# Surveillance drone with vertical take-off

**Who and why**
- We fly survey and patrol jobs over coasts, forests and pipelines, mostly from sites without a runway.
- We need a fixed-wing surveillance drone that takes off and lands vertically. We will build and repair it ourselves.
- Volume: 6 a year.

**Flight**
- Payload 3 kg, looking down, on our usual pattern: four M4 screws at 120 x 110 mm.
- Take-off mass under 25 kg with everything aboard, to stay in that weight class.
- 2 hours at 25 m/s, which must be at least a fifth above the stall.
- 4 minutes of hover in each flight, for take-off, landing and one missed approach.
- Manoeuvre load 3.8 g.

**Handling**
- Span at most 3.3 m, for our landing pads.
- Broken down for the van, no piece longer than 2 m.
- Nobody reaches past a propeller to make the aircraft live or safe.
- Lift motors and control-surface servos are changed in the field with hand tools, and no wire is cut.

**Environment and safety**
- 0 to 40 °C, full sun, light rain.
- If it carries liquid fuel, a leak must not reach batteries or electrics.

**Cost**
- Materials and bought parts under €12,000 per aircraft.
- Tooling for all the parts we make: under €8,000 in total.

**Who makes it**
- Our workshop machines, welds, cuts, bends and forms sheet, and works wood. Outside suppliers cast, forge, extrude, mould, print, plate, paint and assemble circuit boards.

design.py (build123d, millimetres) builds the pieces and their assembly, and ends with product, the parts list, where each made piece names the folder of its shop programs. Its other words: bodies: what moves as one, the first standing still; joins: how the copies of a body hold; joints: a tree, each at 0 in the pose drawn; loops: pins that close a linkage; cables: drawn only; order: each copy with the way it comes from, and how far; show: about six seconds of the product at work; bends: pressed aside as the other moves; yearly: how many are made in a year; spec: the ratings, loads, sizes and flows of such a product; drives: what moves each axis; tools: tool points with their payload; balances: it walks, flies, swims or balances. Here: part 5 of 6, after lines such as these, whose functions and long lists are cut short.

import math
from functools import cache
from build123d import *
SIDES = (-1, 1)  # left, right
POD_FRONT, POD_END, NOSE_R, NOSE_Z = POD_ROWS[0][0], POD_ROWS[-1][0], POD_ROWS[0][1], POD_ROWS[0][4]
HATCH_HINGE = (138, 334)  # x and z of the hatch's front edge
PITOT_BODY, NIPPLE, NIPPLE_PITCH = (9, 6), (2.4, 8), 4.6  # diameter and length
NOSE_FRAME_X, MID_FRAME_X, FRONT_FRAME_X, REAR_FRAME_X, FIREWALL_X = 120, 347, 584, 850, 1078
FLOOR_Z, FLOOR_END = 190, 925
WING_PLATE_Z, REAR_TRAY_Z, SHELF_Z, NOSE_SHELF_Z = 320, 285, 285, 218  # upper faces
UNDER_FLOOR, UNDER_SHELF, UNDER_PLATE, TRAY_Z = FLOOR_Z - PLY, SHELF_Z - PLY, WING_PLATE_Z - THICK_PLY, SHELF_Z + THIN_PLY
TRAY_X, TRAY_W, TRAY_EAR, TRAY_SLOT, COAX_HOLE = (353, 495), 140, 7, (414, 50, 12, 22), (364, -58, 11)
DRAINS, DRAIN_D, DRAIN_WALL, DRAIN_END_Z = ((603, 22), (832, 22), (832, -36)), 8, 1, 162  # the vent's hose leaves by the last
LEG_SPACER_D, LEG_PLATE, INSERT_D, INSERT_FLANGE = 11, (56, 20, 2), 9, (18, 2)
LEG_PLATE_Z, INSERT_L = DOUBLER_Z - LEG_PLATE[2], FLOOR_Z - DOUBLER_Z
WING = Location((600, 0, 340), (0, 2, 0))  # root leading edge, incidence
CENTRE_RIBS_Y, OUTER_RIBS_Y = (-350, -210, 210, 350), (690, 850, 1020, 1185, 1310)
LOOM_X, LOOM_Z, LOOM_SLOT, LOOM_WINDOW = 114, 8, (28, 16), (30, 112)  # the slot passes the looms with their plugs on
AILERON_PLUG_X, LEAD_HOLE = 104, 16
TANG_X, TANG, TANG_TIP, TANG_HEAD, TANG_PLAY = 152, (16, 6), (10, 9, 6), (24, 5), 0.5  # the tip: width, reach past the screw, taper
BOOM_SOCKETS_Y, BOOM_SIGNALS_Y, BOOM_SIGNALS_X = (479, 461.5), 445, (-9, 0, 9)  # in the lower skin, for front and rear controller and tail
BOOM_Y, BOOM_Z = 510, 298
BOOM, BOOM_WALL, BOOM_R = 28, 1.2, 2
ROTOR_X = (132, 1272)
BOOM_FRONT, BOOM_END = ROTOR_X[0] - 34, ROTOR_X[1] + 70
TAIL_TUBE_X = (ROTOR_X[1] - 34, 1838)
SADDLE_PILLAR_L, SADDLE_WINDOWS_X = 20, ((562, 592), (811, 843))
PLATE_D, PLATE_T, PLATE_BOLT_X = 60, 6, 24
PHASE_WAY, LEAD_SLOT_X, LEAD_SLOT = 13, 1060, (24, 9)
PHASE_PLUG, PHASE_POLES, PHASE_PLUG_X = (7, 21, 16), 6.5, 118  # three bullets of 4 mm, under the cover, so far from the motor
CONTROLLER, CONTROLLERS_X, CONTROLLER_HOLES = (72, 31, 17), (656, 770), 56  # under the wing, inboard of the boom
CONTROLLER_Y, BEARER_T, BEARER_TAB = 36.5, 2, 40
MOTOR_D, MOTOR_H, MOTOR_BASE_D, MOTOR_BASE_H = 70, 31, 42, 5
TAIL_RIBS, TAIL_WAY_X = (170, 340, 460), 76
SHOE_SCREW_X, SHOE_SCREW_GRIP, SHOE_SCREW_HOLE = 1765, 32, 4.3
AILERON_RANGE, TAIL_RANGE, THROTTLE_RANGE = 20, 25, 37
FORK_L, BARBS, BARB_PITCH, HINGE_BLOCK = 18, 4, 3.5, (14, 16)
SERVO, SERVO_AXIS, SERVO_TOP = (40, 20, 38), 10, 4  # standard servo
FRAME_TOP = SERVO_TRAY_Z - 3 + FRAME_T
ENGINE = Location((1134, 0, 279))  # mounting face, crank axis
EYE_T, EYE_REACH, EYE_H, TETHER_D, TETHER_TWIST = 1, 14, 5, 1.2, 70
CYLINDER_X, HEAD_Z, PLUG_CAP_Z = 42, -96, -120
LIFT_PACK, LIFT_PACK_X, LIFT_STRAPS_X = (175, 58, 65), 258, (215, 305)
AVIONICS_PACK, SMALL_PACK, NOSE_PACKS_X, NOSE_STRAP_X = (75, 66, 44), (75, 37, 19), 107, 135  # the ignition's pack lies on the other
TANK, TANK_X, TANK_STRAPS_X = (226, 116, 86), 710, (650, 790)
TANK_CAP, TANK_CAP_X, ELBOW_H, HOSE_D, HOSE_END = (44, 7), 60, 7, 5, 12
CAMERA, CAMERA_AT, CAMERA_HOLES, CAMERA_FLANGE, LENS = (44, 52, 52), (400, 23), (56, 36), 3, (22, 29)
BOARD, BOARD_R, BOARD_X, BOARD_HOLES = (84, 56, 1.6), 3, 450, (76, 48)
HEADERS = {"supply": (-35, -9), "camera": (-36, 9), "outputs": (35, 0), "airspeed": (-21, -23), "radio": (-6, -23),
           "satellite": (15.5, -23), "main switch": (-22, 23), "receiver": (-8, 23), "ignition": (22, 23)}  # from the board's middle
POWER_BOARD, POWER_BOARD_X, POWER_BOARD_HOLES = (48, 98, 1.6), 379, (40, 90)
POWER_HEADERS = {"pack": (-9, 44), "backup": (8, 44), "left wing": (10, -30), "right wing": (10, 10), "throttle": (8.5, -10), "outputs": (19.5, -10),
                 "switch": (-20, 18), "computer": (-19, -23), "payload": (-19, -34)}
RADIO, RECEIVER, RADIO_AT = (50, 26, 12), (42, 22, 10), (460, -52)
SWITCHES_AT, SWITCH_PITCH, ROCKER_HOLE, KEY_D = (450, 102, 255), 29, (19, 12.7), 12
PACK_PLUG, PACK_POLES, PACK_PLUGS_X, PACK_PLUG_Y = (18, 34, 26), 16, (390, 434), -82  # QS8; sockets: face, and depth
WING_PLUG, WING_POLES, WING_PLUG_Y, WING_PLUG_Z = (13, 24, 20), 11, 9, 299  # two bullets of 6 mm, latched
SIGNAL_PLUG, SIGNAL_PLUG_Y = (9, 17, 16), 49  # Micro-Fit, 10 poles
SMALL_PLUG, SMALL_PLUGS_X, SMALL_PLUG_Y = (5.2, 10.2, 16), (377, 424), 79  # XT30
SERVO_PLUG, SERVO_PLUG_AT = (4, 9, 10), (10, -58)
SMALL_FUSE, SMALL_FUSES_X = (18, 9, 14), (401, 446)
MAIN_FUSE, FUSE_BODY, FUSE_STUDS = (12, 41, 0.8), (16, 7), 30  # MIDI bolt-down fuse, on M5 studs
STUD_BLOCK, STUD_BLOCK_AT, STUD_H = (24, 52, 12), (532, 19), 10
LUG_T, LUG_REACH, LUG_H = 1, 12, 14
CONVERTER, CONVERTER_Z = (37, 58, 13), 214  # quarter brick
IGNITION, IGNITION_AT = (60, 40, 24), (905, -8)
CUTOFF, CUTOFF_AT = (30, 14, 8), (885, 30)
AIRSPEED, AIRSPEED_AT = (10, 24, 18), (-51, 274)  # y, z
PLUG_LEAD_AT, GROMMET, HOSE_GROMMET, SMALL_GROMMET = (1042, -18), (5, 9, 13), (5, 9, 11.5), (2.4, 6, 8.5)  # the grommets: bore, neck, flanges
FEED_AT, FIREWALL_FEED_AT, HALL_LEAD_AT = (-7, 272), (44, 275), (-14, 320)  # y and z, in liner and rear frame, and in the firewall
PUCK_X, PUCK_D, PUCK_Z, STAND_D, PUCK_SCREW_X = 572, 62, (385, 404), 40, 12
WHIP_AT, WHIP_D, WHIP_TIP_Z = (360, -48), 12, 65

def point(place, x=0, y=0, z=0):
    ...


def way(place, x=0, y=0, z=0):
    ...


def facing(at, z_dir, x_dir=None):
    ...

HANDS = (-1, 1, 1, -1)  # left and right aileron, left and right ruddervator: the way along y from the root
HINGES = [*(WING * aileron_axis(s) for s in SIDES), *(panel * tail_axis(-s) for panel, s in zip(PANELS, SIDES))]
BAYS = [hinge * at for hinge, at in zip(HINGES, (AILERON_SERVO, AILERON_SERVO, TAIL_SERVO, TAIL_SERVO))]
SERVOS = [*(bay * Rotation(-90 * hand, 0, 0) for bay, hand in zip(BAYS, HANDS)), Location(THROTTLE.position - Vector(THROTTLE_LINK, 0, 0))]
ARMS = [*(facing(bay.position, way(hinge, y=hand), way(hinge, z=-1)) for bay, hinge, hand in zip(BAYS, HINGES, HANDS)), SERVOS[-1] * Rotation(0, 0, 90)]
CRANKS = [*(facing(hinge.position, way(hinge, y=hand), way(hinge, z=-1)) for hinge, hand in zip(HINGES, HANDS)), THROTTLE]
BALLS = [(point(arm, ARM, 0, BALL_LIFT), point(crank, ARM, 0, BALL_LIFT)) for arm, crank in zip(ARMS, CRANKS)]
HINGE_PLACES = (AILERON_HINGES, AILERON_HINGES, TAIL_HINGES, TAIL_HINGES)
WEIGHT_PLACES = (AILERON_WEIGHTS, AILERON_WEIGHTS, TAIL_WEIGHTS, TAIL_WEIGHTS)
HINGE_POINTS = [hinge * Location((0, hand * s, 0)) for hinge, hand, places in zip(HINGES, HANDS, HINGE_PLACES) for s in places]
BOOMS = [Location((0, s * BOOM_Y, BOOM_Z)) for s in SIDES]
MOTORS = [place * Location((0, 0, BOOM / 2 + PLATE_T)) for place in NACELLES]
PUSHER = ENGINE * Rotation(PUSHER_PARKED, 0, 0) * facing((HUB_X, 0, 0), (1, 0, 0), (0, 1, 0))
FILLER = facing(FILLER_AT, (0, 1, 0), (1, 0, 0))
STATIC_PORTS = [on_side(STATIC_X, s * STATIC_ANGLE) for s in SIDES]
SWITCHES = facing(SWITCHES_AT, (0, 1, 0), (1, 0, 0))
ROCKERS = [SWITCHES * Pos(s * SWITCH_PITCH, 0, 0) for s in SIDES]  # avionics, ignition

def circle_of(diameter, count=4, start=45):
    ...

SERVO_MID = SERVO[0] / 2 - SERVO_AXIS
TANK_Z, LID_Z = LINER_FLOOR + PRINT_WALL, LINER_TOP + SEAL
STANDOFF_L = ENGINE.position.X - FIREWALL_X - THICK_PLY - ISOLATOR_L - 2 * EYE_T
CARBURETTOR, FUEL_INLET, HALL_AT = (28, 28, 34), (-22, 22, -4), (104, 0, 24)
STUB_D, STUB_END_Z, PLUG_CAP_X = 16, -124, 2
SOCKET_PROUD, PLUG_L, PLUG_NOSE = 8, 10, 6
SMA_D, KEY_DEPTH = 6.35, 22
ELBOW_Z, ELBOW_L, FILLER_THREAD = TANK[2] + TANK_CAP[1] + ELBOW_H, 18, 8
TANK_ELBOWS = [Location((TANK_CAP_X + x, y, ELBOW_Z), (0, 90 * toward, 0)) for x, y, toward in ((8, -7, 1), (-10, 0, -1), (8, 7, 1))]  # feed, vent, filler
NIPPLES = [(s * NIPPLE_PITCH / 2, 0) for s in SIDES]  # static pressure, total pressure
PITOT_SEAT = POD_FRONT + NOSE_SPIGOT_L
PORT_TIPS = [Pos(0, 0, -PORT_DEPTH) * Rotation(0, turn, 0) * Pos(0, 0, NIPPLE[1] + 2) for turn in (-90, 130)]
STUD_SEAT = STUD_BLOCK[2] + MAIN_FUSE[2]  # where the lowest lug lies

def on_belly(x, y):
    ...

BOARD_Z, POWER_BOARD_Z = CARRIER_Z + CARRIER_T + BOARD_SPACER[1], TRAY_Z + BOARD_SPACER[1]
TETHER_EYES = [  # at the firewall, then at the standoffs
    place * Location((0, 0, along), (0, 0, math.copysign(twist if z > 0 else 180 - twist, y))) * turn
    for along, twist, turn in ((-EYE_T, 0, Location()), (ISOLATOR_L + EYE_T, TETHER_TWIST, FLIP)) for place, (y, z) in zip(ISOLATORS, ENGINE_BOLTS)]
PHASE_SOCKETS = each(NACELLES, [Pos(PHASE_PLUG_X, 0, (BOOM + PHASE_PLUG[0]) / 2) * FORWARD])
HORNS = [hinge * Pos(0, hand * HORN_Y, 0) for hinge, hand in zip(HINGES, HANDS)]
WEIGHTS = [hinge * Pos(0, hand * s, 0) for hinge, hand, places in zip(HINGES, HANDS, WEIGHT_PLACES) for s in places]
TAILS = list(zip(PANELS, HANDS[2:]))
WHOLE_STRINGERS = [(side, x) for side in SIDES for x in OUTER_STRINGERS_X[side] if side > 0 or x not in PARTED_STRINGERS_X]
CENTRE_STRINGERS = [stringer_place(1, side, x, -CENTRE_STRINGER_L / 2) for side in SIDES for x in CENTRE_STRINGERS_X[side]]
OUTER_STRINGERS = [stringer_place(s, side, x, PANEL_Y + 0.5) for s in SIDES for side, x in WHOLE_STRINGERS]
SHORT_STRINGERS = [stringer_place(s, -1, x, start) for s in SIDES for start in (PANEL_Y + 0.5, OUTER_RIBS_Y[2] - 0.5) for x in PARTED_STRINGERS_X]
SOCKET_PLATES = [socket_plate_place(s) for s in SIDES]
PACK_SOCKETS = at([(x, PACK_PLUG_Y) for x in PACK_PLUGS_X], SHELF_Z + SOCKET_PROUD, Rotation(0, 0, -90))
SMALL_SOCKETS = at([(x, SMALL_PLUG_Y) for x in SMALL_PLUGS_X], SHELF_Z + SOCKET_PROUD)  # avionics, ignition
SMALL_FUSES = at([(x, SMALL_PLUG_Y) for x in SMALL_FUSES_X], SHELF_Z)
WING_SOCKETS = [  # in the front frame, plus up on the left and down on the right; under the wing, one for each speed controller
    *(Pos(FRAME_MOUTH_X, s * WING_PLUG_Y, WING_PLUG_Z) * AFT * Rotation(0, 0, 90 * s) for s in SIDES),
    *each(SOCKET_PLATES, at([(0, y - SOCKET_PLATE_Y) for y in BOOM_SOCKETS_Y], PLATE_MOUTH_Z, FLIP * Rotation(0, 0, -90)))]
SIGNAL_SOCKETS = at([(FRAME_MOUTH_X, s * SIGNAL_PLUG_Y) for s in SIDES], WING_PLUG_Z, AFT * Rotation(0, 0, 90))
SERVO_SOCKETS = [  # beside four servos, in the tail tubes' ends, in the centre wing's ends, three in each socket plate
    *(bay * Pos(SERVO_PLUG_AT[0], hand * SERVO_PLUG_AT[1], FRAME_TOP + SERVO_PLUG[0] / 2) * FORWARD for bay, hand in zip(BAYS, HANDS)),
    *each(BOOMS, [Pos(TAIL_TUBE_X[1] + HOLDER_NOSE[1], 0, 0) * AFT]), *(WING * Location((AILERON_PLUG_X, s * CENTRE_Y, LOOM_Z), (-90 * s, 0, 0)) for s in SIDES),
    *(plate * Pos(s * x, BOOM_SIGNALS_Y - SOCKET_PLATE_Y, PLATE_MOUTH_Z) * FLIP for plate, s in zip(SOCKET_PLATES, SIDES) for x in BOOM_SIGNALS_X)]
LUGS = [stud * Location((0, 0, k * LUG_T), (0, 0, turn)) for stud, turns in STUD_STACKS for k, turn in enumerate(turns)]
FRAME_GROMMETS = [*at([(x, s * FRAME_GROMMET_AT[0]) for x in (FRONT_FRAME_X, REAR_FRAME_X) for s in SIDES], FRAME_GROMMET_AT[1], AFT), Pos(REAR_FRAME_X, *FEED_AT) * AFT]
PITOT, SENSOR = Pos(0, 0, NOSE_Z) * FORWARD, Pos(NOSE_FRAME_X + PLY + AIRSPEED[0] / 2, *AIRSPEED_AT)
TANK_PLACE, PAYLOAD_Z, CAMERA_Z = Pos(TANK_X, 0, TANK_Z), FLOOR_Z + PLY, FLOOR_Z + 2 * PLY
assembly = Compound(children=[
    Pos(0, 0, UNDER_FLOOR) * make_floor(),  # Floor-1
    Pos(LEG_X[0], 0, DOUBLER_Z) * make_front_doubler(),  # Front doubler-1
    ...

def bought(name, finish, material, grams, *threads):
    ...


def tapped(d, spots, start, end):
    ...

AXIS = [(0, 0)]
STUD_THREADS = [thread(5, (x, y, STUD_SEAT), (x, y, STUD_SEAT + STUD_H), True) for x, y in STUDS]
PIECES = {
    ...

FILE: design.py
    "Phase plug": bought("plug, 3 poles of 4 mm, 50 A, 100 A peak, with latch", "black plastic", "PA6", 4),
    "Signal socket": bought("panel socket Micro-Fit 3.0, 10 poles of 5 A", "black plastic", "PA6", 3),
    "Signal plug": bought("plug Micro-Fit 3.0, 10 poles of 5 A, with latch", "black plastic", "PA6", 2),
    "Fuse holder": bought("holder for a MIDI fuse, M5 studs 30 apart", "black plastic", "PA6", 26, *STUD_THREADS),
    "Main fuse": bought("MIDI bolt-down fuse 150 A 58 V", "tin", "copper", 5),
    "Arming switch": bought("solid-state main switch 60 V 250 A, with precharge, isolated sensors of current and voltage, M5 studs", "aluminium", "aluminium", 48, *STUD_THREADS),
    "Backup converter": bought("isolated converter 36 to 75 V in, 6.5 V 20 A out, quarter brick, with input fuse", "aluminium", "aluminium", 70),
    "Ring lug": bought("flag lug M5 for up to 10 mm2, with insulating sleeve", "tin", "copper", 4),
    "Stud cap": bought("insulating cap for an M5 nut", "black plastic", "PVC", 1),
}
PIECES["Engine standoff"]["threads"] = tapped(5, AXIS, STANDOFF_L, 0)
PIECES["Leg insert"]["threads"] = tapped(5, AXIS, INSERT_FLANGE[1], -INSERT_L)
PIECES["Wing tang"]["threads"] = tapped(5, AXIS, TANG[1], 0)
PIECES["Motor plate"]["threads"] = tapped(5, [(s * PLATE_BOLT_X, 0) for s in SIDES], 0, PLATE_T)


def one(*names):
    return [f"{name}-1" for name in names]


def some(name, first, count=1):
    return [f"{name}-{k}" for k in range(first, first + count)]


def share(name, index, count=1):
    """The copies that belong to the side, rotor or servo of that index, counted from 0."""
    return some(name, index * count + 1, count)


def numbers(vector):
    return [round(v, 4) for v in vector]


HAND_NAMES = ("Left", "Right")
ROTOR_NAMES = ("front left rotor", "front right rotor", "rear left rotor", "rear right rotor")
ROTOR_COPIES = ("Clockwise rotor-1", "Anticlockwise rotor-1", "Anticlockwise rotor-2", "Clockwise rotor-2")
ROTOR_SENSE = (-1, 1, 1, -1)
CONTROLS = ("left aileron", "right aileron", "left ruddervator", "right ruddervator", "throttle")
CONTROL_RANGES = (AILERON_RANGE, AILERON_RANGE, TAIL_RANGE, TAIL_RANGE, THROTTLE_RANGE)
SURFACES = one(*(name.capitalize() for name in CONTROLS[:4]))
HORN_COPIES = [*some("Aileron horn", 1, 2), *some("Tail horn", 1, 2)]
TRAY_COPIES = ("Servo tray B-1", "Servo tray A-1", "Servo tray A-2", "Servo tray B-2")
SERVO_FRAMES = [*one("Left servo frame", "Right servo frame"), *some("Tail servo frame", 1, 2)]
WEBS = [*some("Outer web", 1, 2), *some("Tail web", 1, 2)]
LOWER_SKINS = one("Left lower skin", "Right lower skin", "Left tail inner skin", "Right tail inner skin")
UPPER_SKINS = [*one("Left upper skin", "Right upper skin"), *some("Tail outer skin", 1, 2)]
ROD_COPIES = [*some("Push rod", 1, 4), "Throttle rod-1"]
SHELLS, CENTRE_SKINS = one("Left shell", "Right shell"), one("Centre lower skin", "Centre upper skin")
CENTRE_RIBS = [*some("Root rib", 1, 2), *some("Centre rib", 1, 4), *some("Boom rib", 1, 2)]
SHELVES = one("Left shelf", "Right shelf")
SHELF_PARTS = [some("Pack socket", 1, 2), [*some("Small socket", 1, 2), *one("Avionics fuse", "Ignition fuse")]]
FRAME_SOCKETS = [*some("Wing socket", 1, 2), *some("Signal socket", 1, 2)]
NOSE_STRIP_COPIES = [*one("Left nose strip", "Right nose strip"), *some("Tail nose strip", 1, 2)]


def outer_rib_copies(k):
    return [f"Outer root rib-{k + 1}", *(f"Outer rib {letter}-{k + 1}" for letter in "ABCDE")]


def hinge_copies(name, k):
    return some(name, 1 + sum(len(places) for places in HINGE_PLACES[:k]), len(HINGE_PLACES[k]))


def weight_copies(k):
    return some("Balance weight", 1 + sum(len(places) for places in WEIGHT_PLACES[:k]), len(WEIGHT_PLACES[k]))


def boom_plugs(k, half="plug"):
    """From outboard: the supplies of both speed controllers, their signals, and the tail's lead."""
    return [*share(f"Wing {half}", k + 1, 2), *some(f"Servo {half}", 9 + 3 * k, 3)]


# ---------------------------------------------------------------- motion

BODIES, JOINTS, LOOPS, DRIVES = {"frame": ["Floor-1"]}, [], [], []


def hinge(name, place, copies, reach=None, sense=1):
    BODIES[name] = copies
    JOINTS.append({"name": name, "type": "hinge", "on": "frame", "moves": name, "at": numbers(place.position), "axis": numbers(way(place, z=sense)), **({"range": [-reach, reach]} if reach else {})})


for k, name in enumerate(ROTOR_NAMES):
    hinge(name, MOTORS[k], [*share("Lift bell", k), *share("Motor inner ring", k, 2), ROTOR_COPIES[k], *share("Rotor screw", k, 2)], sense=ROTOR_SENSE[k])
    DRIVES.append({"joint": name, "by": [*share("Lift stator", k), *share("Lift bell", k)], "rated": 1.8, "peak": 2.8, "speed": 7200 * 6})
hinge("pusher", PUSHER, [*one("Crankshaft", "Pusher propeller", "Pusher washer"), *some("Crank inner ring", 1, 2), *some("Long screw", 1, 4)])
DRIVES.append({"joint": "pusher", "by": one("Engine", "Crankshaft"), "rated": 2.6, "peak": 3.1, "speed": 8500 * 6})
for k, (name, reach) in enumerate(zip(CONTROLS, CONTROL_RANGES)):
    studs = share("Ball stud", k, 2)
    hinge(f"{name} servo", ARMS[k], [*share("Servo output", k), *share("Servo arm", k), *share("Small screw", k), studs[0]], reach)
    hinge(name, CRANKS[k], [*([SURFACES[k], HORN_COPIES[k], *share("Horn insert", k), *hinge_copies("Hinge tongue", k), *weight_copies(k)] if k < 4 else one("Throttle lever")), studs[1]], reach)
    BODIES[f"{name} rod"] = [ROD_COPIES[k], *share("Ball socket", k, 2), *share("Jam nut", k, 2)]
    JOINTS.append({"name": f"{name} link", "type": "ball", "on": f"{name} servo", "moves": f"{name} rod", "at": numbers(BALLS[k][0]), "axis": numbers(way(ARMS[k], z=1)),
                   "range": {"tilt": [-15, 15], "lean": [-15, 15], "turn": [-reach, reach]}})  # the ball itself turns all round
    LOOPS.append({"between": [f"{name} rod", name], "type": "ball", "at": numbers(BALLS[k][1]), "axis": numbers(way(CRANKS[k], z=1))})
    DRIVES.append({"joint": f"{name} servo", "by": [*share("Servo", k), *share("Servo output", k)], "rated": 1.2, "peak": 2.5, "speed": 400})


# ---------------------------------------------------------------- joins

# Glue is epoxy, and methacrylate on ABS; radio, receiver, cutoff, converter and phase sockets sit on foam tape, and come off with a knife
JOINS = []


def join(how, these, those):
    JOINS.extend([a, b, how] for a in these for b in those)


join("glue", one("Floor"), [*some("Bay wall", 1, 2), *some("Payload rail", 1, 2), *some("Leg insert", 1, 8), *one("Load stop", "Front doubler", "Leg doubler", "Nose frame", "Mid frame", "Front frame",
                                                                                                              "Belly frame", "Rear frame", "Leg frame", "Fuse holder", "Arming switch", "Tank liner")])
join("glue", one("Nose shelf"), ["Nose frame-1", "Load stop-2"])
join("glue", some("Bay wall", 1, 2), one("Mid frame", "Front frame"))
join("glue", one("Front frame"), [*FRAME_SOCKETS, *one("Backup converter")])
join("glue", some("Longeron", 1, 2), one("Front frame", "Rear frame", "Wing plate"))
join("glue", one("Tank liner"), [*some("Drain pipe", 1, 3), *one("Filler neck")])
join("glue", one("Liner lid"), one("Lid seal"))
join("glue", one("Firewall"), one("Rod boot"))
join("glue", one("Wing plate"), one("Front frame", "Deck frame", "Rear frame"))
join("glue", one("Rear tray"), one("Rear frame", "Leg frame", "Firewall", "Throttle servo mount", "Ignition cutoff"))
join("glue", SHELLS, one("Floor", "Nose shelf", "Nose frame", "Mid frame", "Front frame", "Belly frame", "Rear frame", "Leg frame", "Firewall", "Wing plate", "Nose cone", "Belly strip"))
join("glue", SHELLS[:1], SHELLS[1:])
join("glue", one("Belly strip"), one("Belly frame"))
join("glue", one("Nose cone"), one("Pitot tube"))
join("glue", one("Nose frame"), one("Airspeed sensor"))
join("glue", one("Hatch"), one("Hatch seal", "Hatch tongue", "Hatch post", "Front hatch former", "Rear hatch former"))
join("glue", one("Wing fairing"), one("Antenna stand", "Centre upper skin"))
join("glue", one("Avionics tray"), one("Telemetry radio", "Receiver"))
join("glue", SHELLS[:1], ["Static tee-1", "Drain pipe-3"])
join("glue", SHELLS[1:], [*one("Switch panel", "Filler neck", "Static port"), *some("Drain pipe", 1, 2)])
join("press", one("Switch panel"), some("Rocker switch", 1, 2))
join("snap", SHELLS[:1], one("Grommet"))
join("snap", one("Tank liner"), some("Grommet", 2))
join("snap", one("Firewall"), one("Hose grommet", "Lead grommet"))
join("snap", one("Rear frame"), some("Frame grommet", 3, 3))
join("snap", one("Front frame"), some("Frame grommet", 1, 2))
join("press", one("Payload plate"), some("Small T nut", 1, 4))
join("press", one("Floor"), some("Small T nut", 5, 4))
join("press", one("Wing plate"), one("Large T nut"))
join("press", one("Firewall"), some("Large T nut", 2, 4))
join("press", one("Spark plug"), one("Plug cap"))
join("tie", some("Pack strap", 1, 2), [*some("Lift pack", 1, 2), *one("Floor")])
join("tie", one("Small pack strap"), one("Avionics pack", "Small pack", "Nose shelf"))
join("tie", one("Tank strap", "Dome strap"), one("Liner lid", "Floor"))
join("tie", one("Ignition strap"), one("Ignition module", "Rear tray"))
join("glue", [*one("Centre spar", "Centre web"), *CENTRE_SKINS], CENTRE_RIBS)
join("glue", one("Centre spar"), some("Spar bush", 1, 4))
join("glue", [*one("Centre nose strip"), *some("Centre stringer", 1, len(CENTRE_STRINGERS))], CENTRE_RIBS[:-2])
join("glue", CENTRE_SKINS[:1], [CENTRE_SKINS[1], *some("Socket plate", 1, 2)])

join("glue", CENTRE_SKINS, one("Centre web", "Centre nose strip"))
for k, hand in enumerate(HAND_NAMES):
    ribs, tail_ribs, tail_spars = outer_rib_copies(k), share("Tail rib", k, 3), share("Tail spar", k, 2)
    tail_ends, short = one(f"{hand} tail shoe", "Tail bridge"), share("Short stringer", k, 6)
    join("glue", share("Leg bow", k), share("Foot pad", k, 2))
    join("glue", one(("Front doubler", "Leg doubler")[k]), [*share("Leg insert", k, 4), *share("Leg plate", k, 2)])
    join("glue", share("Longeron", k), share("Cross dowel", k, 2))
    join("press", share("Signal socket", k), share("Signal plug", k))
    join("glue", [SHELVES[k]], [SHELLS[k], *share("Bay wall", k), *one("Mid frame"), *SHELF_PARTS[k]])
    join("press", [SHELVES[k]], some("Small T nut", 9 + 2 * k, 2))
    join("press", share("Pack socket", k), share("Pack plug", k))
    join("press", share("Small socket", k), share("Small plug", k))
    join("glue", [CENTRE_SKINS[k]], share("Centre stringer", k, len(CENTRE_STRINGERS) // 2))
    join("glue", share("Socket plate", k), boom_plugs(k, "socket"))
    join("glue", share("Tail socket holder", k), [*share("Tail tube", k), *share("Servo socket", k + 4)])
    join("glue", share("Root rib", k), share("Wing washer", k, 2))
    join("glue", share("Boom rib", k), share("Cross dowel", k + 2, 2))
    join("glue", share("Boom rib", k), share("Servo socket", k + 6))
    join("glue", share("Outer spar", k), [*ribs[:-1], *share("Spar nose", k)])
    join("glue", share("Wing tang", k), ribs[:1])
    join("glue", [WEBS[k], NOSE_STRIP_COPIES[k]], ribs[1:])
    join("glue", [LOWER_SKINS[k], UPPER_SKINS[k]], [*ribs, WEBS[k], NOSE_STRIP_COPIES[k], *one(f"{hand} wing tip")])
    for copy, (side, _) in zip(share("Outer stringer", k, len(WHOLE_STRINGERS)), WHOLE_STRINGERS):
        join("glue", [copy], [(UPPER_SKINS if side > 0 else LOWER_SKINS)[k], *ribs])
    join("glue", short[:3], [LOWER_SKINS[k], *ribs[:3]])
    join("glue", short[3:], [LOWER_SKINS[k], *ribs[3:]])
    join("glue", tail_spars, [*tail_ribs, *tail_ends])
    join("glue", [WEBS[k + 2], NOSE_STRIP_COPIES[k + 2]], tail_ribs)
    join("glue", [LOWER_SKINS[k + 2], UPPER_SKINS[k + 2]], [*tail_ribs, *tail_ends, WEBS[k + 2], NOSE_STRIP_COPIES[k + 2]])
    join("glue", share("Boom tube", k), [*share("Tail tube", k), *share("Front nacelle", k), *share("Rear nacelle", k), *share("Boom sleeve", k, 2), *share("Motor sleeve", k, 4), *share("Boom bearer", k)])
    join("snap", share("Boom tube", k), share("Slot grommet", k))
for k in range(4):
    join("glue", [LOWER_SKINS[k]], [UPPER_SKINS[k], SERVO_FRAMES[k]])
    for pair in zip(hinge_copies("Hinge block", k), hinge_copies("Hinge fork", k)):
        join("glue", [WEBS[k]], pair)
        join("glue", pair[:1], pair[1:])
    join("glue", [SURFACES[k]], [HORN_COPIES[k], *hinge_copies("Hinge tongue", k), *weight_copies(k)])
    join("press", [HORN_COPIES[k]], share("Horn insert", k))
    join("glue", [SERVO_FRAMES[k]], share("Servo socket", k))
    join("glue", share("Boom tube", k % 2), share("Phase socket", k))
    join("glue", share("Motor plate", k), share("Chafe pad", k))
    join("press", share("Stud nut", k), share("Stud cap", k))
for name, sockets in (("Servo", SERVO_SOCKETS), ("Wing", WING_SOCKETS), ("Phase", PHASE_SOCKETS)):
    for k in range(len(sockets)):
        join("press", share(f"{name} socket", k), share(f"{name} plug", k))


# ---------------------------------------------------------------- order of assembly

UP, DOWN, BACK, AHEAD = (0, 0, 1), (0, 0, -1), (1, 0, 0), (-1, 0, 0)


def put(copies, side=None, travel=40):
    return {"put": list(copies), **({"from": numbers(side), "travel": travel} if side is not None else {})}


def led(copies, *moves):
    return {"put": list(copies), "path": [numbers(move) for move in moves]}


def strapped(copies):
    return {"put": copies, "in_place": "threaded"}


def group(name, steps, side=None, travel=40):
    return [{"group": name, "steps": steps}, put([f"@{name}"], side, travel)]


def servo_steps(k, side):
    out = way(SERVOS[k], z=1)
    servo = [put([*share("Servo", k), *share("Servo output", k)]), put(share("Servo arm", k), out, 10), put(share("Small screw", k), out, 15)]
    return [*group(f"{CONTROLS[k]} servo", servo, side, 50), put(share("Servo screw", k, 4), out, 20)]


def link_group(k, *threaded):
    along = (BALLS[k][1] - BALLS[k][0]).normalized()
    ends = zip(share("Jam nut", k, 2), share("Ball socket", k, 2), share("Ball stud", k, 2), SIDES)
    return {"group": f"{CONTROLS[k]} link", "steps": [put([ROD_COPIES[k]]), *(put([copy], along, 45) for copy in threaded), *(put(copies, along * s, 20) for nut_copy, *link, s in ends for copies in ([nut_copy], link))]}


def control_steps(k):
    """Hangs a control surface, and fits its servo and link."""
    back, down, out = way(HINGES[k], x=1), way(BAYS[k], z=-1), way(ARMS[k], z=1)
    forks, tongues = hinge_copies("Hinge fork", k), hinge_copies("Hinge tongue", k)
    surface = [put([SURFACES[k]]), put([HORN_COPIES[k]], way(HINGES[k], z=-1), 20), put(weight_copies(k), way(HINGES[k], z=-1), 20), put(share("Horn insert", k), out, 10), *(put(pair, -back, 30) for pair in zip(forks, tongues))]
    return [{"group": CONTROLS[k], "steps": surface}, led([f"@{CONTROLS[k]}"], back * (FORK_L + 2), down * 40), led(share("Servo plug", k), way(BAYS[k], x=-8), out * 30, down * 40),
            *group(f"{CONTROLS[k]} tray", [put([TRAY_COPIES[k]]), *servo_steps(k, -down)], down),
            put(share("Tray screw", k, 4), down, 15), link_group(k), put([f"@{CONTROLS[k]} link"], out, 15)]


def skin_steps(k, frame, *between):
    down = way(frame, z=-1)
    return [*group(f"{CONTROLS[k]} skin", [put([LOWER_SKINS[k]]), put([SERVO_FRAMES[k]], -down), put(share("Servo socket", k), -down, 15)], down, 50), *(put([copy], -down, 50) for copy in (*between, UPPER_SKINS[k]))]


def edge_steps(k):
    """The rear web with its hinge blocks, and the nose strip."""
    back = way(HINGES[k], x=1)
    return [*group(f"{CONTROLS[k]} web", [put([WEBS[k]]), put(hinge_copies("Hinge block", k), -back, 15)], back), put([NOSE_STRIP_COPIES[k]], -back, 20)]


def stringer_steps(name, places, index=0, parts=1):
    count = len(places) // parts
    return [put([copy], way(place, x=1), 15) for copy, place in zip(share(name, index, count), places[index * count:])]


def outer_panel_steps(k):
    out, ribs = Vector(0, SIDES[k], 0), outer_rib_copies(k)
    return [put(share("Outer spar", k)), put(ribs[:1], -out, 210), put(share("Spar nose", k), -out, 20), put(share("Wing tang", k), out, 50), *(put([rib], out, 520) for rib in ribs[1:]), *edge_steps(k),
            *stringer_steps("Outer stringer", OUTER_STRINGERS, k, 2), *stringer_steps("Short stringer", SHORT_STRINGERS, k, 2), *skin_steps(k, WING, f"{HAND_NAMES[k]} wing tip-1"), *control_steps(k)]


def tail_panel_steps(k):
    panel, hand = TAILS[k]
    up = way(panel, y=hand)
    return [put(one(f"{HAND_NAMES[k]} tail shoe")), put(share("Tail spar", k, 2), up, 50), *(put([rib], up, 440) for rib in share("Tail rib", k, 3)), *edge_steps(k + 2),
            *skin_steps(k + 2, panel), *control_steps(k + 2)]


def motor_steps(k):
    motor = [*share("Lift stator", k), *share("Lift bell", k), *share("Motor outer ring", k, 2), *share("Motor inner ring", k, 2)]
    return [*group(f"{ROTOR_NAMES[k]} motor", [put(share("Motor plate", k)), put(share("Chafe pad", k), UP, 10), put(motor, UP), put(share("Motor screw", k, 4), DOWN, 20)], UP),
            put(share("Plate bolt", k, 2), DOWN, 45), put(share("Phase socket", k), UP, 15), led(share("Phase plug", k), way(PHASE_SOCKETS[k], z=10), (0, 0, 15))]


def boom_steps(k):
    bearer = [put(share("Boom bearer", k)), *(step for j in (k, k + 2) for step in (put(share("Speed controller", j), UP), put(share("Controller screw", j, 2), DOWN, 15)))]
    return [put(share("Boom tube", k)), put(share("Tail tube", k), BACK, 120), put(share("Tail socket holder", k), BACK, 100), *(put(share(name, k + 4), BACK, 20) for name in ("Servo socket", "Servo plug")),
            put(share("Front nacelle", k), AHEAD, 120), put(share("Rear nacelle", k), BACK, 650), put([*share("Boom sleeve", k, 2), *share("Motor sleeve", k, 4)], DOWN), *motor_steps(k), *motor_steps(k + 2),
            put(share("Slot grommet", k), UP, 15), *group(f"{HAND_NAMES[k].lower()} controllers", bearer, DOWN),
            put(share("Boom cover", k, 2), UP), *(put(share("Cover screw", 2 * k + j, 4), (0, s, 0), 15) for j, s in enumerate(SIDES)), put(one(f"{HAND_NAMES[k]} boom saddle"), UP)]


def shelf_steps(k):
    return group(f"{HAND_NAMES[k].lower()} shelf", [put([SHELVES[k]]), put(some("Small T nut", 9 + 2 * k, 2), DOWN, 15), put(SHELF_PARTS[k], UP)], UP)


def rigging_steps(k):
    """Boom and outer panel of one side, and their plugs."""
    hand, out, down = HAND_NAMES[k].lower(), Vector(0, SIDES[k], 0), way(SOCKET_PLATES[k], z=-1)
    return [*group(f"{hand} boom", boom_steps(k), DOWN, 60), put(share("Boom bolt", k, 2), DOWN, 70), *(led([copy], down * 8, out * -70) for copy in boom_plugs(k)),
            put(share("Servo plug", k + 6), out, 20), *group(f"{hand} wing", outer_panel_steps(k), out, 225), put(share("Lock screw", k), way(WING, z=1), 30)]


ENGINE_PARTS = [*one("Engine", "Crankshaft", "Throttle lever"), *some("Crank outer ring", 1, 2), *some("Crank inner ring", 1, 2)]
ENGINE_STEPS = [
    put(one("Firewall")), put(some("Large T nut", 2, 4), AHEAD, 15), put(one("Hose grommet", "Lead grommet"), AHEAD, 15),
    *(put(some(name, first, 4), BACK, 20) for name, first in (("Tether eye", 1), ("Engine isolator", 1), ("Tether eye", 5), ("Engine standoff", 1))),
    put(ENGINE_PARTS, BACK, 60), put(some("Engine bolt", 1, 4), BACK, 30),
    put(one("Spark plug"), DOWN, 20), put(one("Plug cap"), DOWN, 20), put(one("Exhaust gasket"), (0, 1, 0)), put(one("Muffler"), (0, 1, 0)), put(some("Muffler bolt", 1, 2), (0, 1, 0), 55)]
NOSE_STEPS = [put(one("Nose frame")), put(one("Nose shelf"), AHEAD), put(some("Load stop", 2), UP, 15), put(one("Airspeed sensor"), BACK, 20)]
BAY_STEPS = [
    put(one("Front frame")), put([*FRAME_SOCKETS, *some("Frame grommet", 1, 2), *one("Backup converter")], AHEAD, 20), put(some("Bay wall", 1, 2), AHEAD, 20), put(one("Mid frame"), AHEAD, 20),
    *shelf_steps(0), *shelf_steps(1), put(some("Longeron", 1, 2), BACK, 20), *(put(share("Cross dowel", k, 2), (0, s, 0), 20) for k, s in enumerate(SIDES)),
    put(one("Rear frame"), BACK, 20), put(some("Frame grommet", 3, 3), BACK, 15)]
CAMERA_STEPS = [put(one("Payload plate")), put(some("Small T nut", 1, 4), DOWN, 15), put(one("Camera"), UP), put(some("Camera screw", 1, 4), UP, 20)]
TERMINAL_STEPS = [
    put(one("Main fuse"), UP, 20), *(put([f"Ring lug-{k}" for k in layer], UP, 20) for layer in ((1, 2, 5, 6), (3, 7), (4, 8))), put(some("Stud nut", 1, 4), UP, 20), put(some("Stud cap", 1, 4), UP, 20)]
TRAY_STEPS = [
    put(one("Avionics tray")), put(some("Board damper", 1, 4), UP), put(some("Damper screw", 1, 4), DOWN, 15), put(one("Board carrier"), UP), put(some("Board spacer", 1, 8), UP),
    put(one("Flight computer", "Power board", "Telemetry radio", "Receiver"), UP), put(some("Board screw", 1, 8), UP, 20), put(some("Board nut", 1, 4), DOWN, 15)]
LOWER_SKIN_STEPS = [put(CENTRE_SKINS[:1]), put(some("Socket plate", 1, 2), way(SOCKET_PLATES[0], z=1), 20), put([*boom_plugs(0, "socket"), *boom_plugs(1, "socket")], way(SOCKET_PLATES[0], z=1), 20)]
FILLER_STEPS = [put(one("Filler neck")), put(one("Fuel filler"), (0, 1, 0), 30), put(one("Filler nut"), (0, -1, 0), 45)]
SWITCH_STEPS = [put(one("Switch panel")), put([*one("Key switch"), *some("Rocker switch", 1, 2)], (0, 1, 0)), put(one("Key switch nut"), (0, -1, 0))]
CENTRE_STEPS = [
    put(one("Centre spar")),
    *(step for k, s in enumerate(SIDES) for step in (
        put(share("Root rib", k), (0, s, 0), 490), *(put([rib], (0, s, 0), 340) for rib in share("Centre rib", k, 2)[::s]), put(share("Boom rib", k), (0, s, 0), 50),
        *(put([copy], (0, s, 0), 200) for copy in share("Spar bush", k, 2)), put(share("Servo socket", k + 6), (0, s, 0), 20), put(share("Cross dowel", k + 2, 2), (0, s, 0), 35))),
    put(some("Wing washer", 1, 4), UP, 30), put(one("Centre web"), way(WING, x=1)), put(one("Centre nose strip"), way(WING, x=-1), 20), *stringer_steps("Centre stringer", CENTRE_STRINGERS),
    *group("centre lower skin", LOWER_SKIN_STEPS, way(WING, z=-1), 50), put(CENTRE_SKINS[1:], way(WING, z=1), 50), put(one("Wing fairing"), UP, 70),
    *group("satellite antenna", [put(one("Antenna stand")), put(one("Satellite antenna"), UP), put(some("Puck screw", 1, 2), DOWN, 25)], UP)]
HATCH_STEPS = [put(one("Hatch")), put(one("Hatch tongue", "Hatch post", "Front hatch former", "Rear hatch former"), DOWN, 80), put(one("Hatch seal"), DOWN, 20)]
ORDER = [
    put(one("Floor")), put(one("Front doubler", "Leg doubler", "Belly frame"), DOWN), put(some("Leg insert", 1, 8), UP, 15), put([*some("Leg plate", 1, 4), *some("Small T nut", 5, 4)], DOWN, 15),
    put([*some("Payload rail", 1, 2), *one("Load stop", "Fuse holder", "Arming switch", "Leg frame")], UP),
    *group("nose frame", NOSE_STEPS, UP), *group("payload bay", BAY_STEPS, UP), *TERMINAL_STEPS,
    *group("tank liner", [put(one("Tank liner")), put(some("Grommet", 2), BACK, 15)], UP, 150),
    *group("wing plate", [put(one("Wing plate")), put(one("Large T nut"), DOWN, 15), put(one("Deck frame"), UP, 15)], UP),
    *group("rear tray", [put(one("Rear tray")), put(one("Throttle servo mount"), DOWN, 15), *servo_steps(4, UP), put(one("Ignition cutoff"), UP)], BACK),
    *group("engine", ENGINE_STEPS, BACK), link_group(4, "Rod boot-1"), led(["@throttle link"], (0, 0, 6), (-50, 0, 0), (0, 0, 60)),
    *(led([pack], (85, 0, 0), (0, 0, 160)) for pack in one("Avionics pack", "Small pack")), put(one("Fuel tank", "Ignition module"), UP, 150), *(put([pack], UP, 200) for pack in some("Lift pack", 1, 2)),
    *group("liner lid", [put(one("Liner lid")), put(one("Lid seal"), DOWN, 10)], UP, 60),
    strapped([*some("Pack strap", 1, 2), *one("Tank strap", "Dome strap", "Small pack strap", "Ignition strap")]),  # while the floor can be reached from below; they then stay in their slots
    put(one("Belly strip"), DOWN),
    *(step for k, port in enumerate(one("Static tee", "Static port"))
      for step in group(f"{HAND_NAMES[k].lower()} shell", [put([SHELLS[k]]), put([port], way(STATIC_PORTS[k], z=-1), 15)], (0, SIDES[k], 0), 130)),
    *group("nose cone", [put(one("Nose cone")), put(one("Pitot tube"), BACK, 70)], AHEAD),  # its air hose is pushed on outside
    *group("switch panel", SWITCH_STEPS, (0, 1, 0)), *group("filler", FILLER_STEPS, (0, 1, 0), 50), put(one("Grommet"), DOWN, 15), put(some("Drain pipe", 1, 3), DOWN),
    put(some("Leg spacer", 1, 8), DOWN), put(some("Leg bow", 1, 2), DOWN), put(some("Leg bolt", 1, 8), DOWN), put(some("Foot pad", 1, 4), DOWN, 10),
    put(one("Whip antenna"), DOWN), put(one("Antenna nut"), UP, 200), *group("camera", CAMERA_STEPS, UP, 220), put(some("Payload screw", 1, 4), UP, 200),
    {"group": "avionics tray", "steps": TRAY_STEPS}, led(["@avionics tray"], (0, 0, 25), (-70, 0, 0), (0, 0, 120)), put(some("Frame screw", 1, 4), UP, 100),
    led(some("Pack plug", 1, 2), (0, 0, 14), (0, 10, 0), (0, 0, 70)), put(some("Small plug", 1, 2), UP, 90), led([*some("Wing plug", 1, 2), *some("Signal plug", 1, 2)], (12, 0, 0), (0, 0, 80)),
    *group("centre wing", CENTRE_STEPS, UP, 80), put(some("Wing bolt", 1, 4), UP, 80), *rigging_steps(0), *rigging_steps(1),
    *group("tail", [put(one("Tail bridge")), *(step for k, (panel, hand) in enumerate(TAILS) for step in group(f"{HAND_NAMES[k].lower()} tail", tail_panel_steps(k), way(panel, y=-hand)))], BACK, 120),
    *(step for k, s in enumerate(SIDES) for step in (
        put(some("Shoe washer", 2 * k + 1), (0, s, 0), 15), put(share("Shoe screw", k), (0, s, 0), 50), put(some("Shoe washer", 2 * k + 2), (0, -s, 0), 15), put(share("Shoe nut", k), (0, -s, 0), 15))),
    put(ROTOR_COPIES, UP), put(some("Rotor screw", 1, 8), UP, 20),
    put(one("Pusher propeller"), BACK), put(one("Pusher washer"), BACK, 10), put(some("Long screw", 1, 4), BACK, 45),
    {"group": "hatch", "steps": HATCH_STEPS},
    {**led(["@hatch"], (16, 0, 6), (0, 0, 80)), "turn": {"at": [HATCH_HINGE[0], 0, HATCH_HINGE[1]], "axis": [0, -1, 0], "angle": 14}}, put(one("Hatch bolt"), UP, 60),
]


# ---------------------------------------------------------------- cables and hoses

RED, BLACK, WHITE, HOSE = "red rubber", "black rubber", "white rubber", "yellow rubber"
GREY = "grey rubber"  # sheathed, with several cores
BEND = 3.4  # bend radius, in diameters


def lead(d, finish, *corners):
    """A cable that runs straight from corner to corner, and is bent round each."""
    corners = [Vector(c) for c in corners]
    runs = [(b - a).normalized() for a, b in zip(corners, corners[1:])]
    through = [(corners[0], runs[0])]
    for corner, before, after in zip(corners[1:], runs, runs[1:]):
        reach = max(BEND * d * math.tan(math.radians(before.get_angle(after)) / 2), d)
        through += [(corner - before * reach, before), (corner + after * reach, after)]
    return {"d": d, "finish": finish, "through": [["frame", [round(v, 1) for v in p], numbers(run)] for p, run in [*through, (corners[-1], runs[-1])]]}


def alongside(aside, corners):
    """The corners of a wire that starts so far aside of a line, and follows it."""
    corners = [Vector(c) for c in corners]
    runs = [(b - a).normalized() for a, b in zip(corners, corners[1:])]
    path = [corners[0] + aside]
    for corner, before, after in zip(corners[1:], runs, runs[1:]):
        mitre = aside - before * aside.dot(after) / (1 + before.dot(after))
        path.append(corner + mitre)
        aside = mitre - after * mitre.dot(after)
    return [*path, corners[-1] + aside]


def cores(d, finishes, *corners):
    """Wires in a bundle."""
    start = facing(corners[0], Vector(corners[1]) - Vector(corners[0]))
    spots = circle_of(1.06 * d / math.sin(math.pi / len(finishes)), len(finishes))
    return [lead(d, finish, *alongside(way(start, *spot), corners)) for finish, spot in zip(finishes, spots)]


def abreast(d, finishes, step, *corners):
    """Wires or hoses in a flat row; step: from one to the next, where they start."""
    return [lead(d, finish, *alongside(Vector(step) * (k - (len(finishes) - 1) / 2), corners)) for k, finish in enumerate(finishes)]


def servo_lead(*corners):
    """Plus, minus and signal."""
    return cores(1.3, (RED, BLACK, WHITE), *corners)


def rise(spot, z):
    """From a terminal straight up or down to z."""
    return [tuple(spot), (*tuple(spot)[:2], z)]


def fall(z, spot):
    return rise(spot, z)[::-1]


def header(name):
    x, y = HEADERS[name]
    return BOARD_X + x, y, BOARD_Z + BOARD[2]


def power_header(name, aside=0):
    x, y = POWER_HEADERS[name]
    return POWER_BOARD_X + x + aside, y, POWER_BOARD_Z + POWER_BOARD[2]


def lug(side, number):
    """On the fuse (0) or the switch (1); number: from the packs, thin leads, own wing, other wing."""
    return point(LUGS[4 * side + number], LUG_REACH, 0, LUG_H)


def rocker(k, end):
    """From a tab of the switch inward."""
    return [point(ROCKERS[k], end * 3.5, 0, -depth) for depth in (17, 26)]


def small_pole(k, side):
    """The tail of a small socket; plus is inboard."""
    return point(SMALL_SOCKETS[k], 0, side * SMALL_PLUG[1] / 4, -SMALL_PLUG[2])


def fuse_pin(k, end):
    return point(SMALL_FUSES[k], end * SMALL_FUSE[0] / 6, 0, -SMALL_FUSE[2])


def through_frames(k):
    """Past the tank's liner, by the grommets in front frame and rear frame."""
    return [point(FRAME_GROMMETS[k], z=-22), point(FRAME_GROMMETS[k + 2], z=14)]


POLES = list(zip(SIDES, (RED, BLACK)))
PACK_TOP, NOSE_PACKS_BACK, CONVERTER_TOP = FLOOR_Z + LIFT_PACK[2], NOSE_PACKS_X + AVIONICS_PACK[0] / 2, CONVERTER_Z + CONVERTER[0] / 2
CONVERTER_X = FRONT_FRAME_X - CONVERTER[2] / 2
IGNITION_Z, IGNITION_FRONT, IGNITION_SIDE = REAR_TRAY_Z + IGNITION[2] / 2, IGNITION_AT[0] - IGNITION[0] / 2, IGNITION_AT[1] - IGNITION[1] / 2
CUTOFF_BACK, CUTOFF_SIDE = (middle + size / 2 for middle, size in zip(CUTOFF_AT, CUTOFF))
CUTOFF_Z, SERVO_BASE = REAR_TRAY_Z + CUTOFF[2] / 2, -SERVO_TOP - SERVO[2]
POWER_LANES, SIGNAL_LANE = (115.5, 122), 109  # in the ribs' slots
PHASE_Z, TAIL_LEAD_Z = 19.6, 15.8  # in the ducts, over the boom's axis


def lift_supply():
    """Plus and minus run in pairs, and the two wings' pairs rise as one crossed four, so that their fields cancel at the compass."""
    def pole(k, end, z, aside=0):
        return point(PACK_SOCKETS[k], aside, end * PACK_POLES / 2, z)

    def wing_pole(k, end):
        return point(WING_SOCKETS[k], 0, end * WING_POLES / 2, -WING_PLUG[2])

    cups, (block_x, block_y) = -PACK_PLUG[2] - 2.9, STUD_BLOCK_AT
    for k, s in enumerate(SIDES):
        pair = [*rise((332, s * LIFT_PACK[1] / 2, PACK_TOP), 334), (PACK_PLUGS_X[k] - 28, PACK_PLUG_Y + 26 + 4 * k, 334)]
        yield from (lead(6, finish, *alongside(Vector(end * 2.2, end * 2.2, 0), pair), *fall(334, pole(k, end, PLUG_L))) for end, finish in POLES)
    yield lead(6, BLACK, pole(0, 1, cups, 3.1), pole(1, -1, cups, 3.1))  # across the solder cups
    for k, ((end, finish), z) in enumerate(zip(POLES, (246, 238))):
        start = pole(k, end, cups, end * 3.1)
        yield lead(6, finish, start, (452, start.Y, start.Z), (485, start.Y, z), (block_x - FUSE_STUDS / 2, start.Y, z), (lug(k, 0).X, -45, z), *fall(z, lug(k, 0)))
        own, other = wing_pole(k, end), wing_pole(1 - k, end)
        yield lead(5, finish, *rise(lug(k, 2), 226), (545, end * 3, 245), (545, end * 3, 275), (545, own.Y, own.Z), own)
        yield lead(5, finish, *rise(lug(k, 3), 225), (555 - end * 3.7, 0, 243), (552 - end, -end * 3, 262), (551.5, other.Y, other.Z), other)
        yield lead(2, finish, *rise(lug(k, 1), 242), *fall(242, (CONVERTER_X, end * 24, CONVERTER_TOP)))
    yield lead(1.6, RED, *rise(lug(0, 1) - (2, 0, 0), 226), (block_x, -block_y, 226), *fall(226, (block_x, block_y - 6, FLOOR_Z + STUD_SEAT)))
    yield from abreast(3, (RED, BLACK), (3.2, 0, 0), (CONVERTER_X, CONVERTER[1] / 2, CONVERTER_Z), (CONVERTER_X, 52, CONVERTER_Z), (552, 58, 280), (505, 60, 328), *fall(328, power_header("backup")))


def small_supplies():
    """They run along the right wall, so that the lift packs come out beside them."""
    plugs = [point(socket, z=PLUG_L) for socket in SMALL_SOCKETS]
    yield from abreast(3, (RED, BLACK), (0, 0, 3.2), (NOSE_PACKS_BACK, 20, 250), (158, 20, 250), (164, 70, 268), (340, 86, 315), *fall(315, plugs[0]))
    yield from abreast(2, (RED, BLACK), (0, 0, 2.2), (NOSE_PACKS_BACK, 10, 274), (156, 10, 274), (162, 62, 280), (340, 78, 324), *fall(324, plugs[1]))
    for k, d in enumerate((3, 2)):
        yield lead(d, RED, *rise(small_pole(k, -1), 260), *fall(260, fuse_pin(k, -1)))
    yield lead(3, RED, *rise(fuse_pin(0, 1), 259), (399, 100, 259), (399, 99, 314), (399, 64, 314), *fall(314, power_header("pack", 2.5)))
    yield lead(3, BLACK, *rise(small_pole(0, 1), 265), (392, 97, 265), (392, 97, 314), (392, 67, 314), *fall(314, power_header("pack", -2.5)))
    for end, z in zip(SIDES, (251, 248)):
        yield lead(1.6, WHITE, *rocker(0, end), (408, 76, z), (386 - end * 1.5, 97, z), (386 - end * 1.5, 97, 307), (386 - end * 1.5, 60 + end * 1.5, 307),
                   (359 - end * 1.25, 60 + end * 1.5, 307), *fall(307, power_header("switch", -end * 1.25)))


def avionics():
    block_x, block_y = STUD_BLOCK_AT
    yield from abreast(1.6, (RED, BLACK), (0, 2.5, 0), *rise(power_header("computer"), 316), (400, -16, 316), *fall(316, header("supply")))
    yield lead(3.5, GREY, *rise(power_header("outputs"), 328), *fall(328, header("outputs")))
    for k, (s, name) in enumerate(zip(SIDES, ("left wing", "right wing"))):
        socket = point(SIGNAL_SOCKETS[k], z=-SIGNAL_PLUG[2])
        yield lead(5, GREY, *rise(power_header(name), 322), (420, s * 36, 322), (500, s * 44, 322), (545, socket.Y, socket.Z), socket)
    yield from servo_lead(*rise(power_header("throttle"), 305), (374, -22, 305), (374, -50, 305), (400, -68, 305), (510, -68, 305), *through_frames(0), (876, -48, 250),
                          (900, -36, 246), *fall(246, point(SERVOS[4], SERVO_MID, 0, SERVO_BASE)))
    slot, camera_top = TRAY_SLOT[0], CAMERA_Z + CAMERA[2]
    yield lead(2.4, GREY, *rise(header("camera"), 316), *fall(316, (slot, 43, camera_top)))
    yield from abreast(1.6, (RED, BLACK), (0, 2.5, 0), *rise(power_header("payload"), 310), (371, -28, 310), (375, 28, 310), (slot, 54, 310), (slot, 54, 278), *fall(260, (slot - 10, 44, camera_top)))
    yield lead(2.4, GREY, *rise(header("main switch"), 321), (440, 12, 321), (482, 12, 321), (506, 30, 316), (510, 42, 196), (526, 42, 196), (526, block_y + STUD_BLOCK[0] / 2, 196))
    yield lead(2.4, GREY, point(SWITCHES, z=-KEY_DEPTH), (SWITCHES_AT[0], 71, SWITCHES_AT[2]), (500, 73, 244), (522, 73, 244), *fall(240, (block_x, block_y + 6, FLOOR_Z + STUD_SEAT)))
    sensor = point(SENSOR, AIRSPEED[0] / 2, 0, AIRSPEED[2] / 2)
    yield lead(2.4, GREY, *rise(header("airspeed"), 316), (410, -50, 316), (345, -72, 316), (200, -72, 288), sensor + (16, 0, 0), sensor)
    for name, s, size in (("receiver", -1, RECEIVER), ("radio", 1, RADIO)):
        yield lead(2.4, GREY, *rise(header(name), 316), *fall(316, (header(name)[0], s * RADIO_AT[1], TRAY_Z + size[2])))
    yield lead(2.4, BLACK, (RADIO_AT[0] - RADIO[0] / 2, COAX_HOLE[1], 296), *rise((*COAX_HOLE[:2], 296), 268), *fall(215, (*WHIP_AT, UNDER_FLOOR + 11)))
    yield lead(3.5, BLACK, *rise(header("satellite"), 336), (530, -24, 336), *fall(336, (PUCK_X, 0, PUCK_Z[0])))


def ignition():
    def aft(spot):
        return alongside(way(FRAME_GROMMETS[1], *spot), [*through_frames(1), (877, 62, CUTOFF_Z), (877, CUTOFF_SIDE, CUTOFF_Z)])

    plus, minus, signal = circle_of(3.2, 3, 0)
    yield lead(2, RED, *rise(fuse_pin(1, 1), 264), (463, 76, 264), *rocker(1, -1)[::-1])
    yield lead(2, RED, *rocker(1, 1), (505, 78, 255), *aft(plus))
    yield lead(2, BLACK, *rise(small_pole(1, 1), 268), (436, 92, 268), (505, 92, 274), *aft(minus))
    yield lead(2.4, GREY, *rise(header("ignition"), 316), (480, 66, 312), (510, 72, 305), *aft(signal))
    for finish, y, x in ((RED, CUTOFF_AT[1] - 2, 922), (BLACK, CUTOFF_AT[1] + 2, 926)):
        yield lead(2, finish, (CUTOFF_BACK, y, CUTOFF_Z), (x, y, CUTOFF_Z), (x, IGNITION_AT[1] + IGNITION[1] / 2, CUTOFF_Z))
    cap = point(ENGINE, PLUG_CAP_X, 0, PLUG_CAP_Z)
    yield lead(5, BLACK, (927, IGNITION_SIDE, IGNITION_Z), (927, -56, IGNITION_Z), (956, -52, 250), *(point(on_belly(*PLUG_LEAD_AT), z=z) for z in (32, -36)), (1076, -10, 150), (1112, 0, cap.Z), cap)
    hall = point(ENGINE, *HALL_AT)
    yield lead(2.4, GREY, (IGNITION_FRONT + IGNITION[0], 4, 304), (955, 4, 304), (985, *HALL_LEAD_AT), (1125, *HALL_LEAD_AT), (1160, 0, 314), *fall(314, hall))


def hoses():
    """The vent loops forward over the whole tank before it goes down, so that it doesn't siphon in any attitude.
    The feed has no joint between liner and carburettor, and passes the ignition on the other side of the rear tray."""
    feed, vent, fill = (point(TANK_PLACE * elbow, z=ELBOW_L) for elbow in TANK_ELBOWS)
    inlet, over_tank, (pipe_x, pipe_y) = point(ENGINE, *FUEL_INLET), (TANK_Z + TANK[2] + LID_Z) / 2, DRAINS[-1]
    yield lead(HOSE_D, HOSE, feed, feed + (15, 0, 0), (831, *FEED_AT), (862, *FEED_AT), (900, 5, 250), (990, 30, 250), (1050, *FIREWALL_FEED_AT), (inlet.X, *FIREWALL_FEED_AT), inlet)
    yield lead(HOSE_D, HOSE, vent, vent - (6, 0, 0), (717, 0, over_tank), (610, 0, over_tank), (610, pipe_y, over_tank), *rise((pipe_x, pipe_y, over_tank), DRAIN_END_Z - 2))
    barb = point(FILLER, z=-FILLER_THREAD - HOSE_END)
    yield lead(HOSE_D, HOSE, fill, (barb.X, fill.Y, fill.Z), (barb.X, 30, barb.Z), barb)
    static, total = (point(SENSOR, x, y, -NIPPLE[1]) for x, y in NIPPLES)
    probe, (left, right) = PITOT_SEAT + PITOT_BODY[1] + NIPPLE[1], ([point(port * PORT_TIPS[0], z=z) for z in (0, 8)] for port in STATIC_PORTS)
    yield lead(4, "clear", *rise(total, NOSE_Z), (96, total.Y, NOSE_Z), (62, -38, NOSE_Z), (probe + 14, 0, NOSE_Z), (probe, 0, NOSE_Z))
    branch = point(STATIC_PORTS[0] * PORT_TIPS[1])
    yield lead(4, "clear", *rise(static, branch.Z), branch)
    yield lead(4, "clear", *left, *((56, s * 36, left[1].Z) for s in SIDES), *right[::-1])


def tethers():
    """Each winds loosely round its isolator."""
    for front, rear in zip(TETHER_EYES[:4], TETHER_EYES[4:]):
        yield lead(TETHER_D, "steel", *(point(eye, EYE_REACH, 0, EYE_T + EYE_H + z) for eye, z in ((front, 0), (front, 3), (rear, 3), (rear, 0))))


def plugged_servo(k, *corners):
    """Along the corners to the socket beside a servo's window, and from its plug to the servo."""
    def beside(x, out, z=FRAME_TOP + SERVO_PLUG[0] / 2):
        return point(BAYS[k], SERVO_PLUG_AT[0] + x, HANDS[k] * (SERVO_PLUG_AT[1] - out), z)

    yield from servo_lead(*corners, beside(20, 16), beside(20, 0), beside(SERVO_PLUG[2], 0))
    yield from servo_lead(beside(-PLUG_L, 0), beside(-20, 0), beside(-20, 12, 0), beside(0, 12, 0), point(SERVOS[k], SERVO_MID, 0, SERVO_BASE))

def wing_loom(k):
    """Its free length over the liner lets the wing be lifted to the plugs; a loop in the outer panel lets that be drawn off to its plug. The supply pair is twisted behind the compass."""
    s = SIDES[k]

    def wing(x, y, z=LOOM_Z):
        return point(WING, x, s * y, z)

    def from_pod(start, lane, *between):
        top = wing(lane, abs(start.Y))
        return [start, *between, (top.X, top.Y, (between[-1] if between else start).Z), top]

    for end, finish in POLES:
        start, (first, lane) = point(WING_SOCKETS[k], 0, end * WING_POLES / 2, PLUG_L), POWER_LANES[::end * s]
        outer, inner = (point(socket, 0, end * WING_POLES / 2, -WING_PLUG[2] - 2.4) for socket in WING_SOCKETS[2 * k + 2:2 * k + 4])
        paired = [start + (6, 0, 0), start + (24, 0, (WING_PLUG_Z - start.Z) / 2)]
        twist = [wing(first, 32), wing((first + lane) / 2, 48, LOOM_Z + 4.4 * end), wing(lane, 64)]
        yield lead(5, finish, *from_pod(start, first, *paired), *twist, wing(lane, 425), inner - (0, s * 10, 0), inner)
        yield lead(5, finish, inner, outer)  # across the solder cups
    tails = [point(socket, z=-SERVO_PLUG[2] - 1) for socket in SERVO_SOCKETS[3 * k + 8:3 * k + 11]]
    signals, aileron = (point(SIGNAL_SOCKETS[k], 0, aside, PLUG_L) for aside in (-3, 3))
    yield lead(4.5, GREY, *from_pod(signals, SIGNAL_LANE), wing(SIGNAL_LANE, 365), *(tails[0] + (0, -s * y, 1.2) for y in (20, 0)))
    yield from (lead(2, GREY, a, b) for a, b in zip(tails, tails[1:]))
    yield lead(3, GREY, *from_pod(aileron, AILERON_PLUG_X), point(SERVO_SOCKETS[k + 6], z=-SERVO_PLUG[2]))
    loop = [(AILERON_PLUG_X, 560), (175, 575), (175, 625), (LOOM_X - 2, 660)]
    yield from plugged_servo(k, point(SERVO_SOCKETS[k + 6], z=PLUG_L), *(wing(*p) for p in loop), wing(LOOM_X - 2, OUTER_RIBS_Y[1] + 10))


def boom_loom(k):
    """A loop in the tail's panel lets the tail be drawn off to its plug."""
    s, (panel, hand) = SIDES[k], TAILS[k]
    signals = [point(socket, z=PLUG_L) for socket in SERVO_SOCKETS[3 * k + 8:3 * k + 11]]
    level = BOOM_Z - BOOM / 2 + CONTROLLER[2] / 2

    def boom(x, inboard, z):
        return point(BOOMS[k], x, -s * inboard, z)

    for j, (toward, x, rotor_x, window) in enumerate(zip(SIDES, CONTROLLERS_X, ROTOR_X, SADDLE_WINDOWS_X)):
        near, window_x = x - toward * CONTROLLER[0] / 2, sum(window) / 2
        for end, finish in POLES:
            start, z = point(WING_SOCKETS[2 * k + 2 + j], 0, end * WING_POLES / 2, PLUG_L), level + 2.5 * end * s * toward
            yield lead(4, finish, *rise(start, z), (near, start.Y, z))
        yield lead(2.4, GREY, *rise(signals[j], level), (near + toward * 10, signals[j].Y, level), boom(near + toward * 10, CONTROLLER_Y + CONTROLLER[1] / 2, level - BOOM_Z))
        over_slot = [boom(LEAD_SLOT_X - 10, 0, PHASE_Z + 0.9), boom(LEAD_SLOT_X + 30, 0, PHASE_Z)] if toward > 0 else []
        to_socket = [*(boom(x + toward * 15, CONTROLLER_Y, z) for z in (CONTROLLER[2] - BOOM / 2, PHASE_Z)), boom(window_x - toward * 24, CONTROLLER_Y, PHASE_Z),
                     boom(window_x + toward * 20, 0, PHASE_Z), *over_slot, boom(rotor_x - toward * (PHASE_PLUG_X + 40), 0, PHASE_Z)]
        to_motor = [(PHASE_PLUG_X - 36, PHASE_Z), (46, PHASE_Z), (34, 23), (MOTOR_BASE_D / 2, 23)]
        for phase in (-1, 0, 1):
            aside, connector = Vector(0, phase * 3.8, 0), Pos(0, phase * PHASE_POLES, 0) * PHASE_SOCKETS[k + 2 * j]
            yield lead(3.5, BLACK, *alongside(aside, to_socket), *(point(connector, z=-PHASE_PLUG[2] - z) for z in (6, 0)))
            yield lead(3.5, BLACK, *(point(connector, z=PLUG_L + z) for z in (0, 6)), *(boom(rotor_x - toward * r, 0, z) + aside for r, z in to_motor))
    window_x, side_y = sum(SADDLE_WINDOWS_X[1]) / 2, BOOM_Y - BOOM_SIGNALS_Y
    along = [(750, side_y, 1), (window_x - 38, 48, TAIL_LEAD_Z), (window_x + 20, 0, TAIL_LEAD_Z), (LEAD_SLOT_X - 60, 0, TAIL_LEAD_Z), (LEAD_SLOT_X - 20, 0, 17.1), (LEAD_SLOT_X - 4, 0, 17.1), (LEAD_SLOT_X + 13, 0, 0),
             (TAIL_TUBE_X[0] - 20, 8.3, 0), (BOOM_END, 8.3, 0), (SHOE_SCREW_X - 40, 0, 6.5), (SHOE_SCREW_X + 20, 0, 6.5), (SHOE_SCREW_X + 50, 0, 0)]
    yield lead(3, GREY, *rise(signals[2], BOOM_Z), *(boom(*p) for p in along), point(SERVO_SOCKETS[k + 4], z=-SERVO_PLUG[2]))
    loop = [(TAIL_WAY_X + 23, 0), (TAIL_WAY_X + 23, 68), (40, 80), (40, 100), (108, 110), (108, 130), (TAIL_WAY_X - 23, 145), (TAIL_WAY_X - 23, TAIL_RIBS[0] + 12)]
    yield from plugged_servo(k + 2, point(SERVO_SOCKETS[k + 4], z=PLUG_L), *(point(panel, x, hand * y) for x, y in loop))
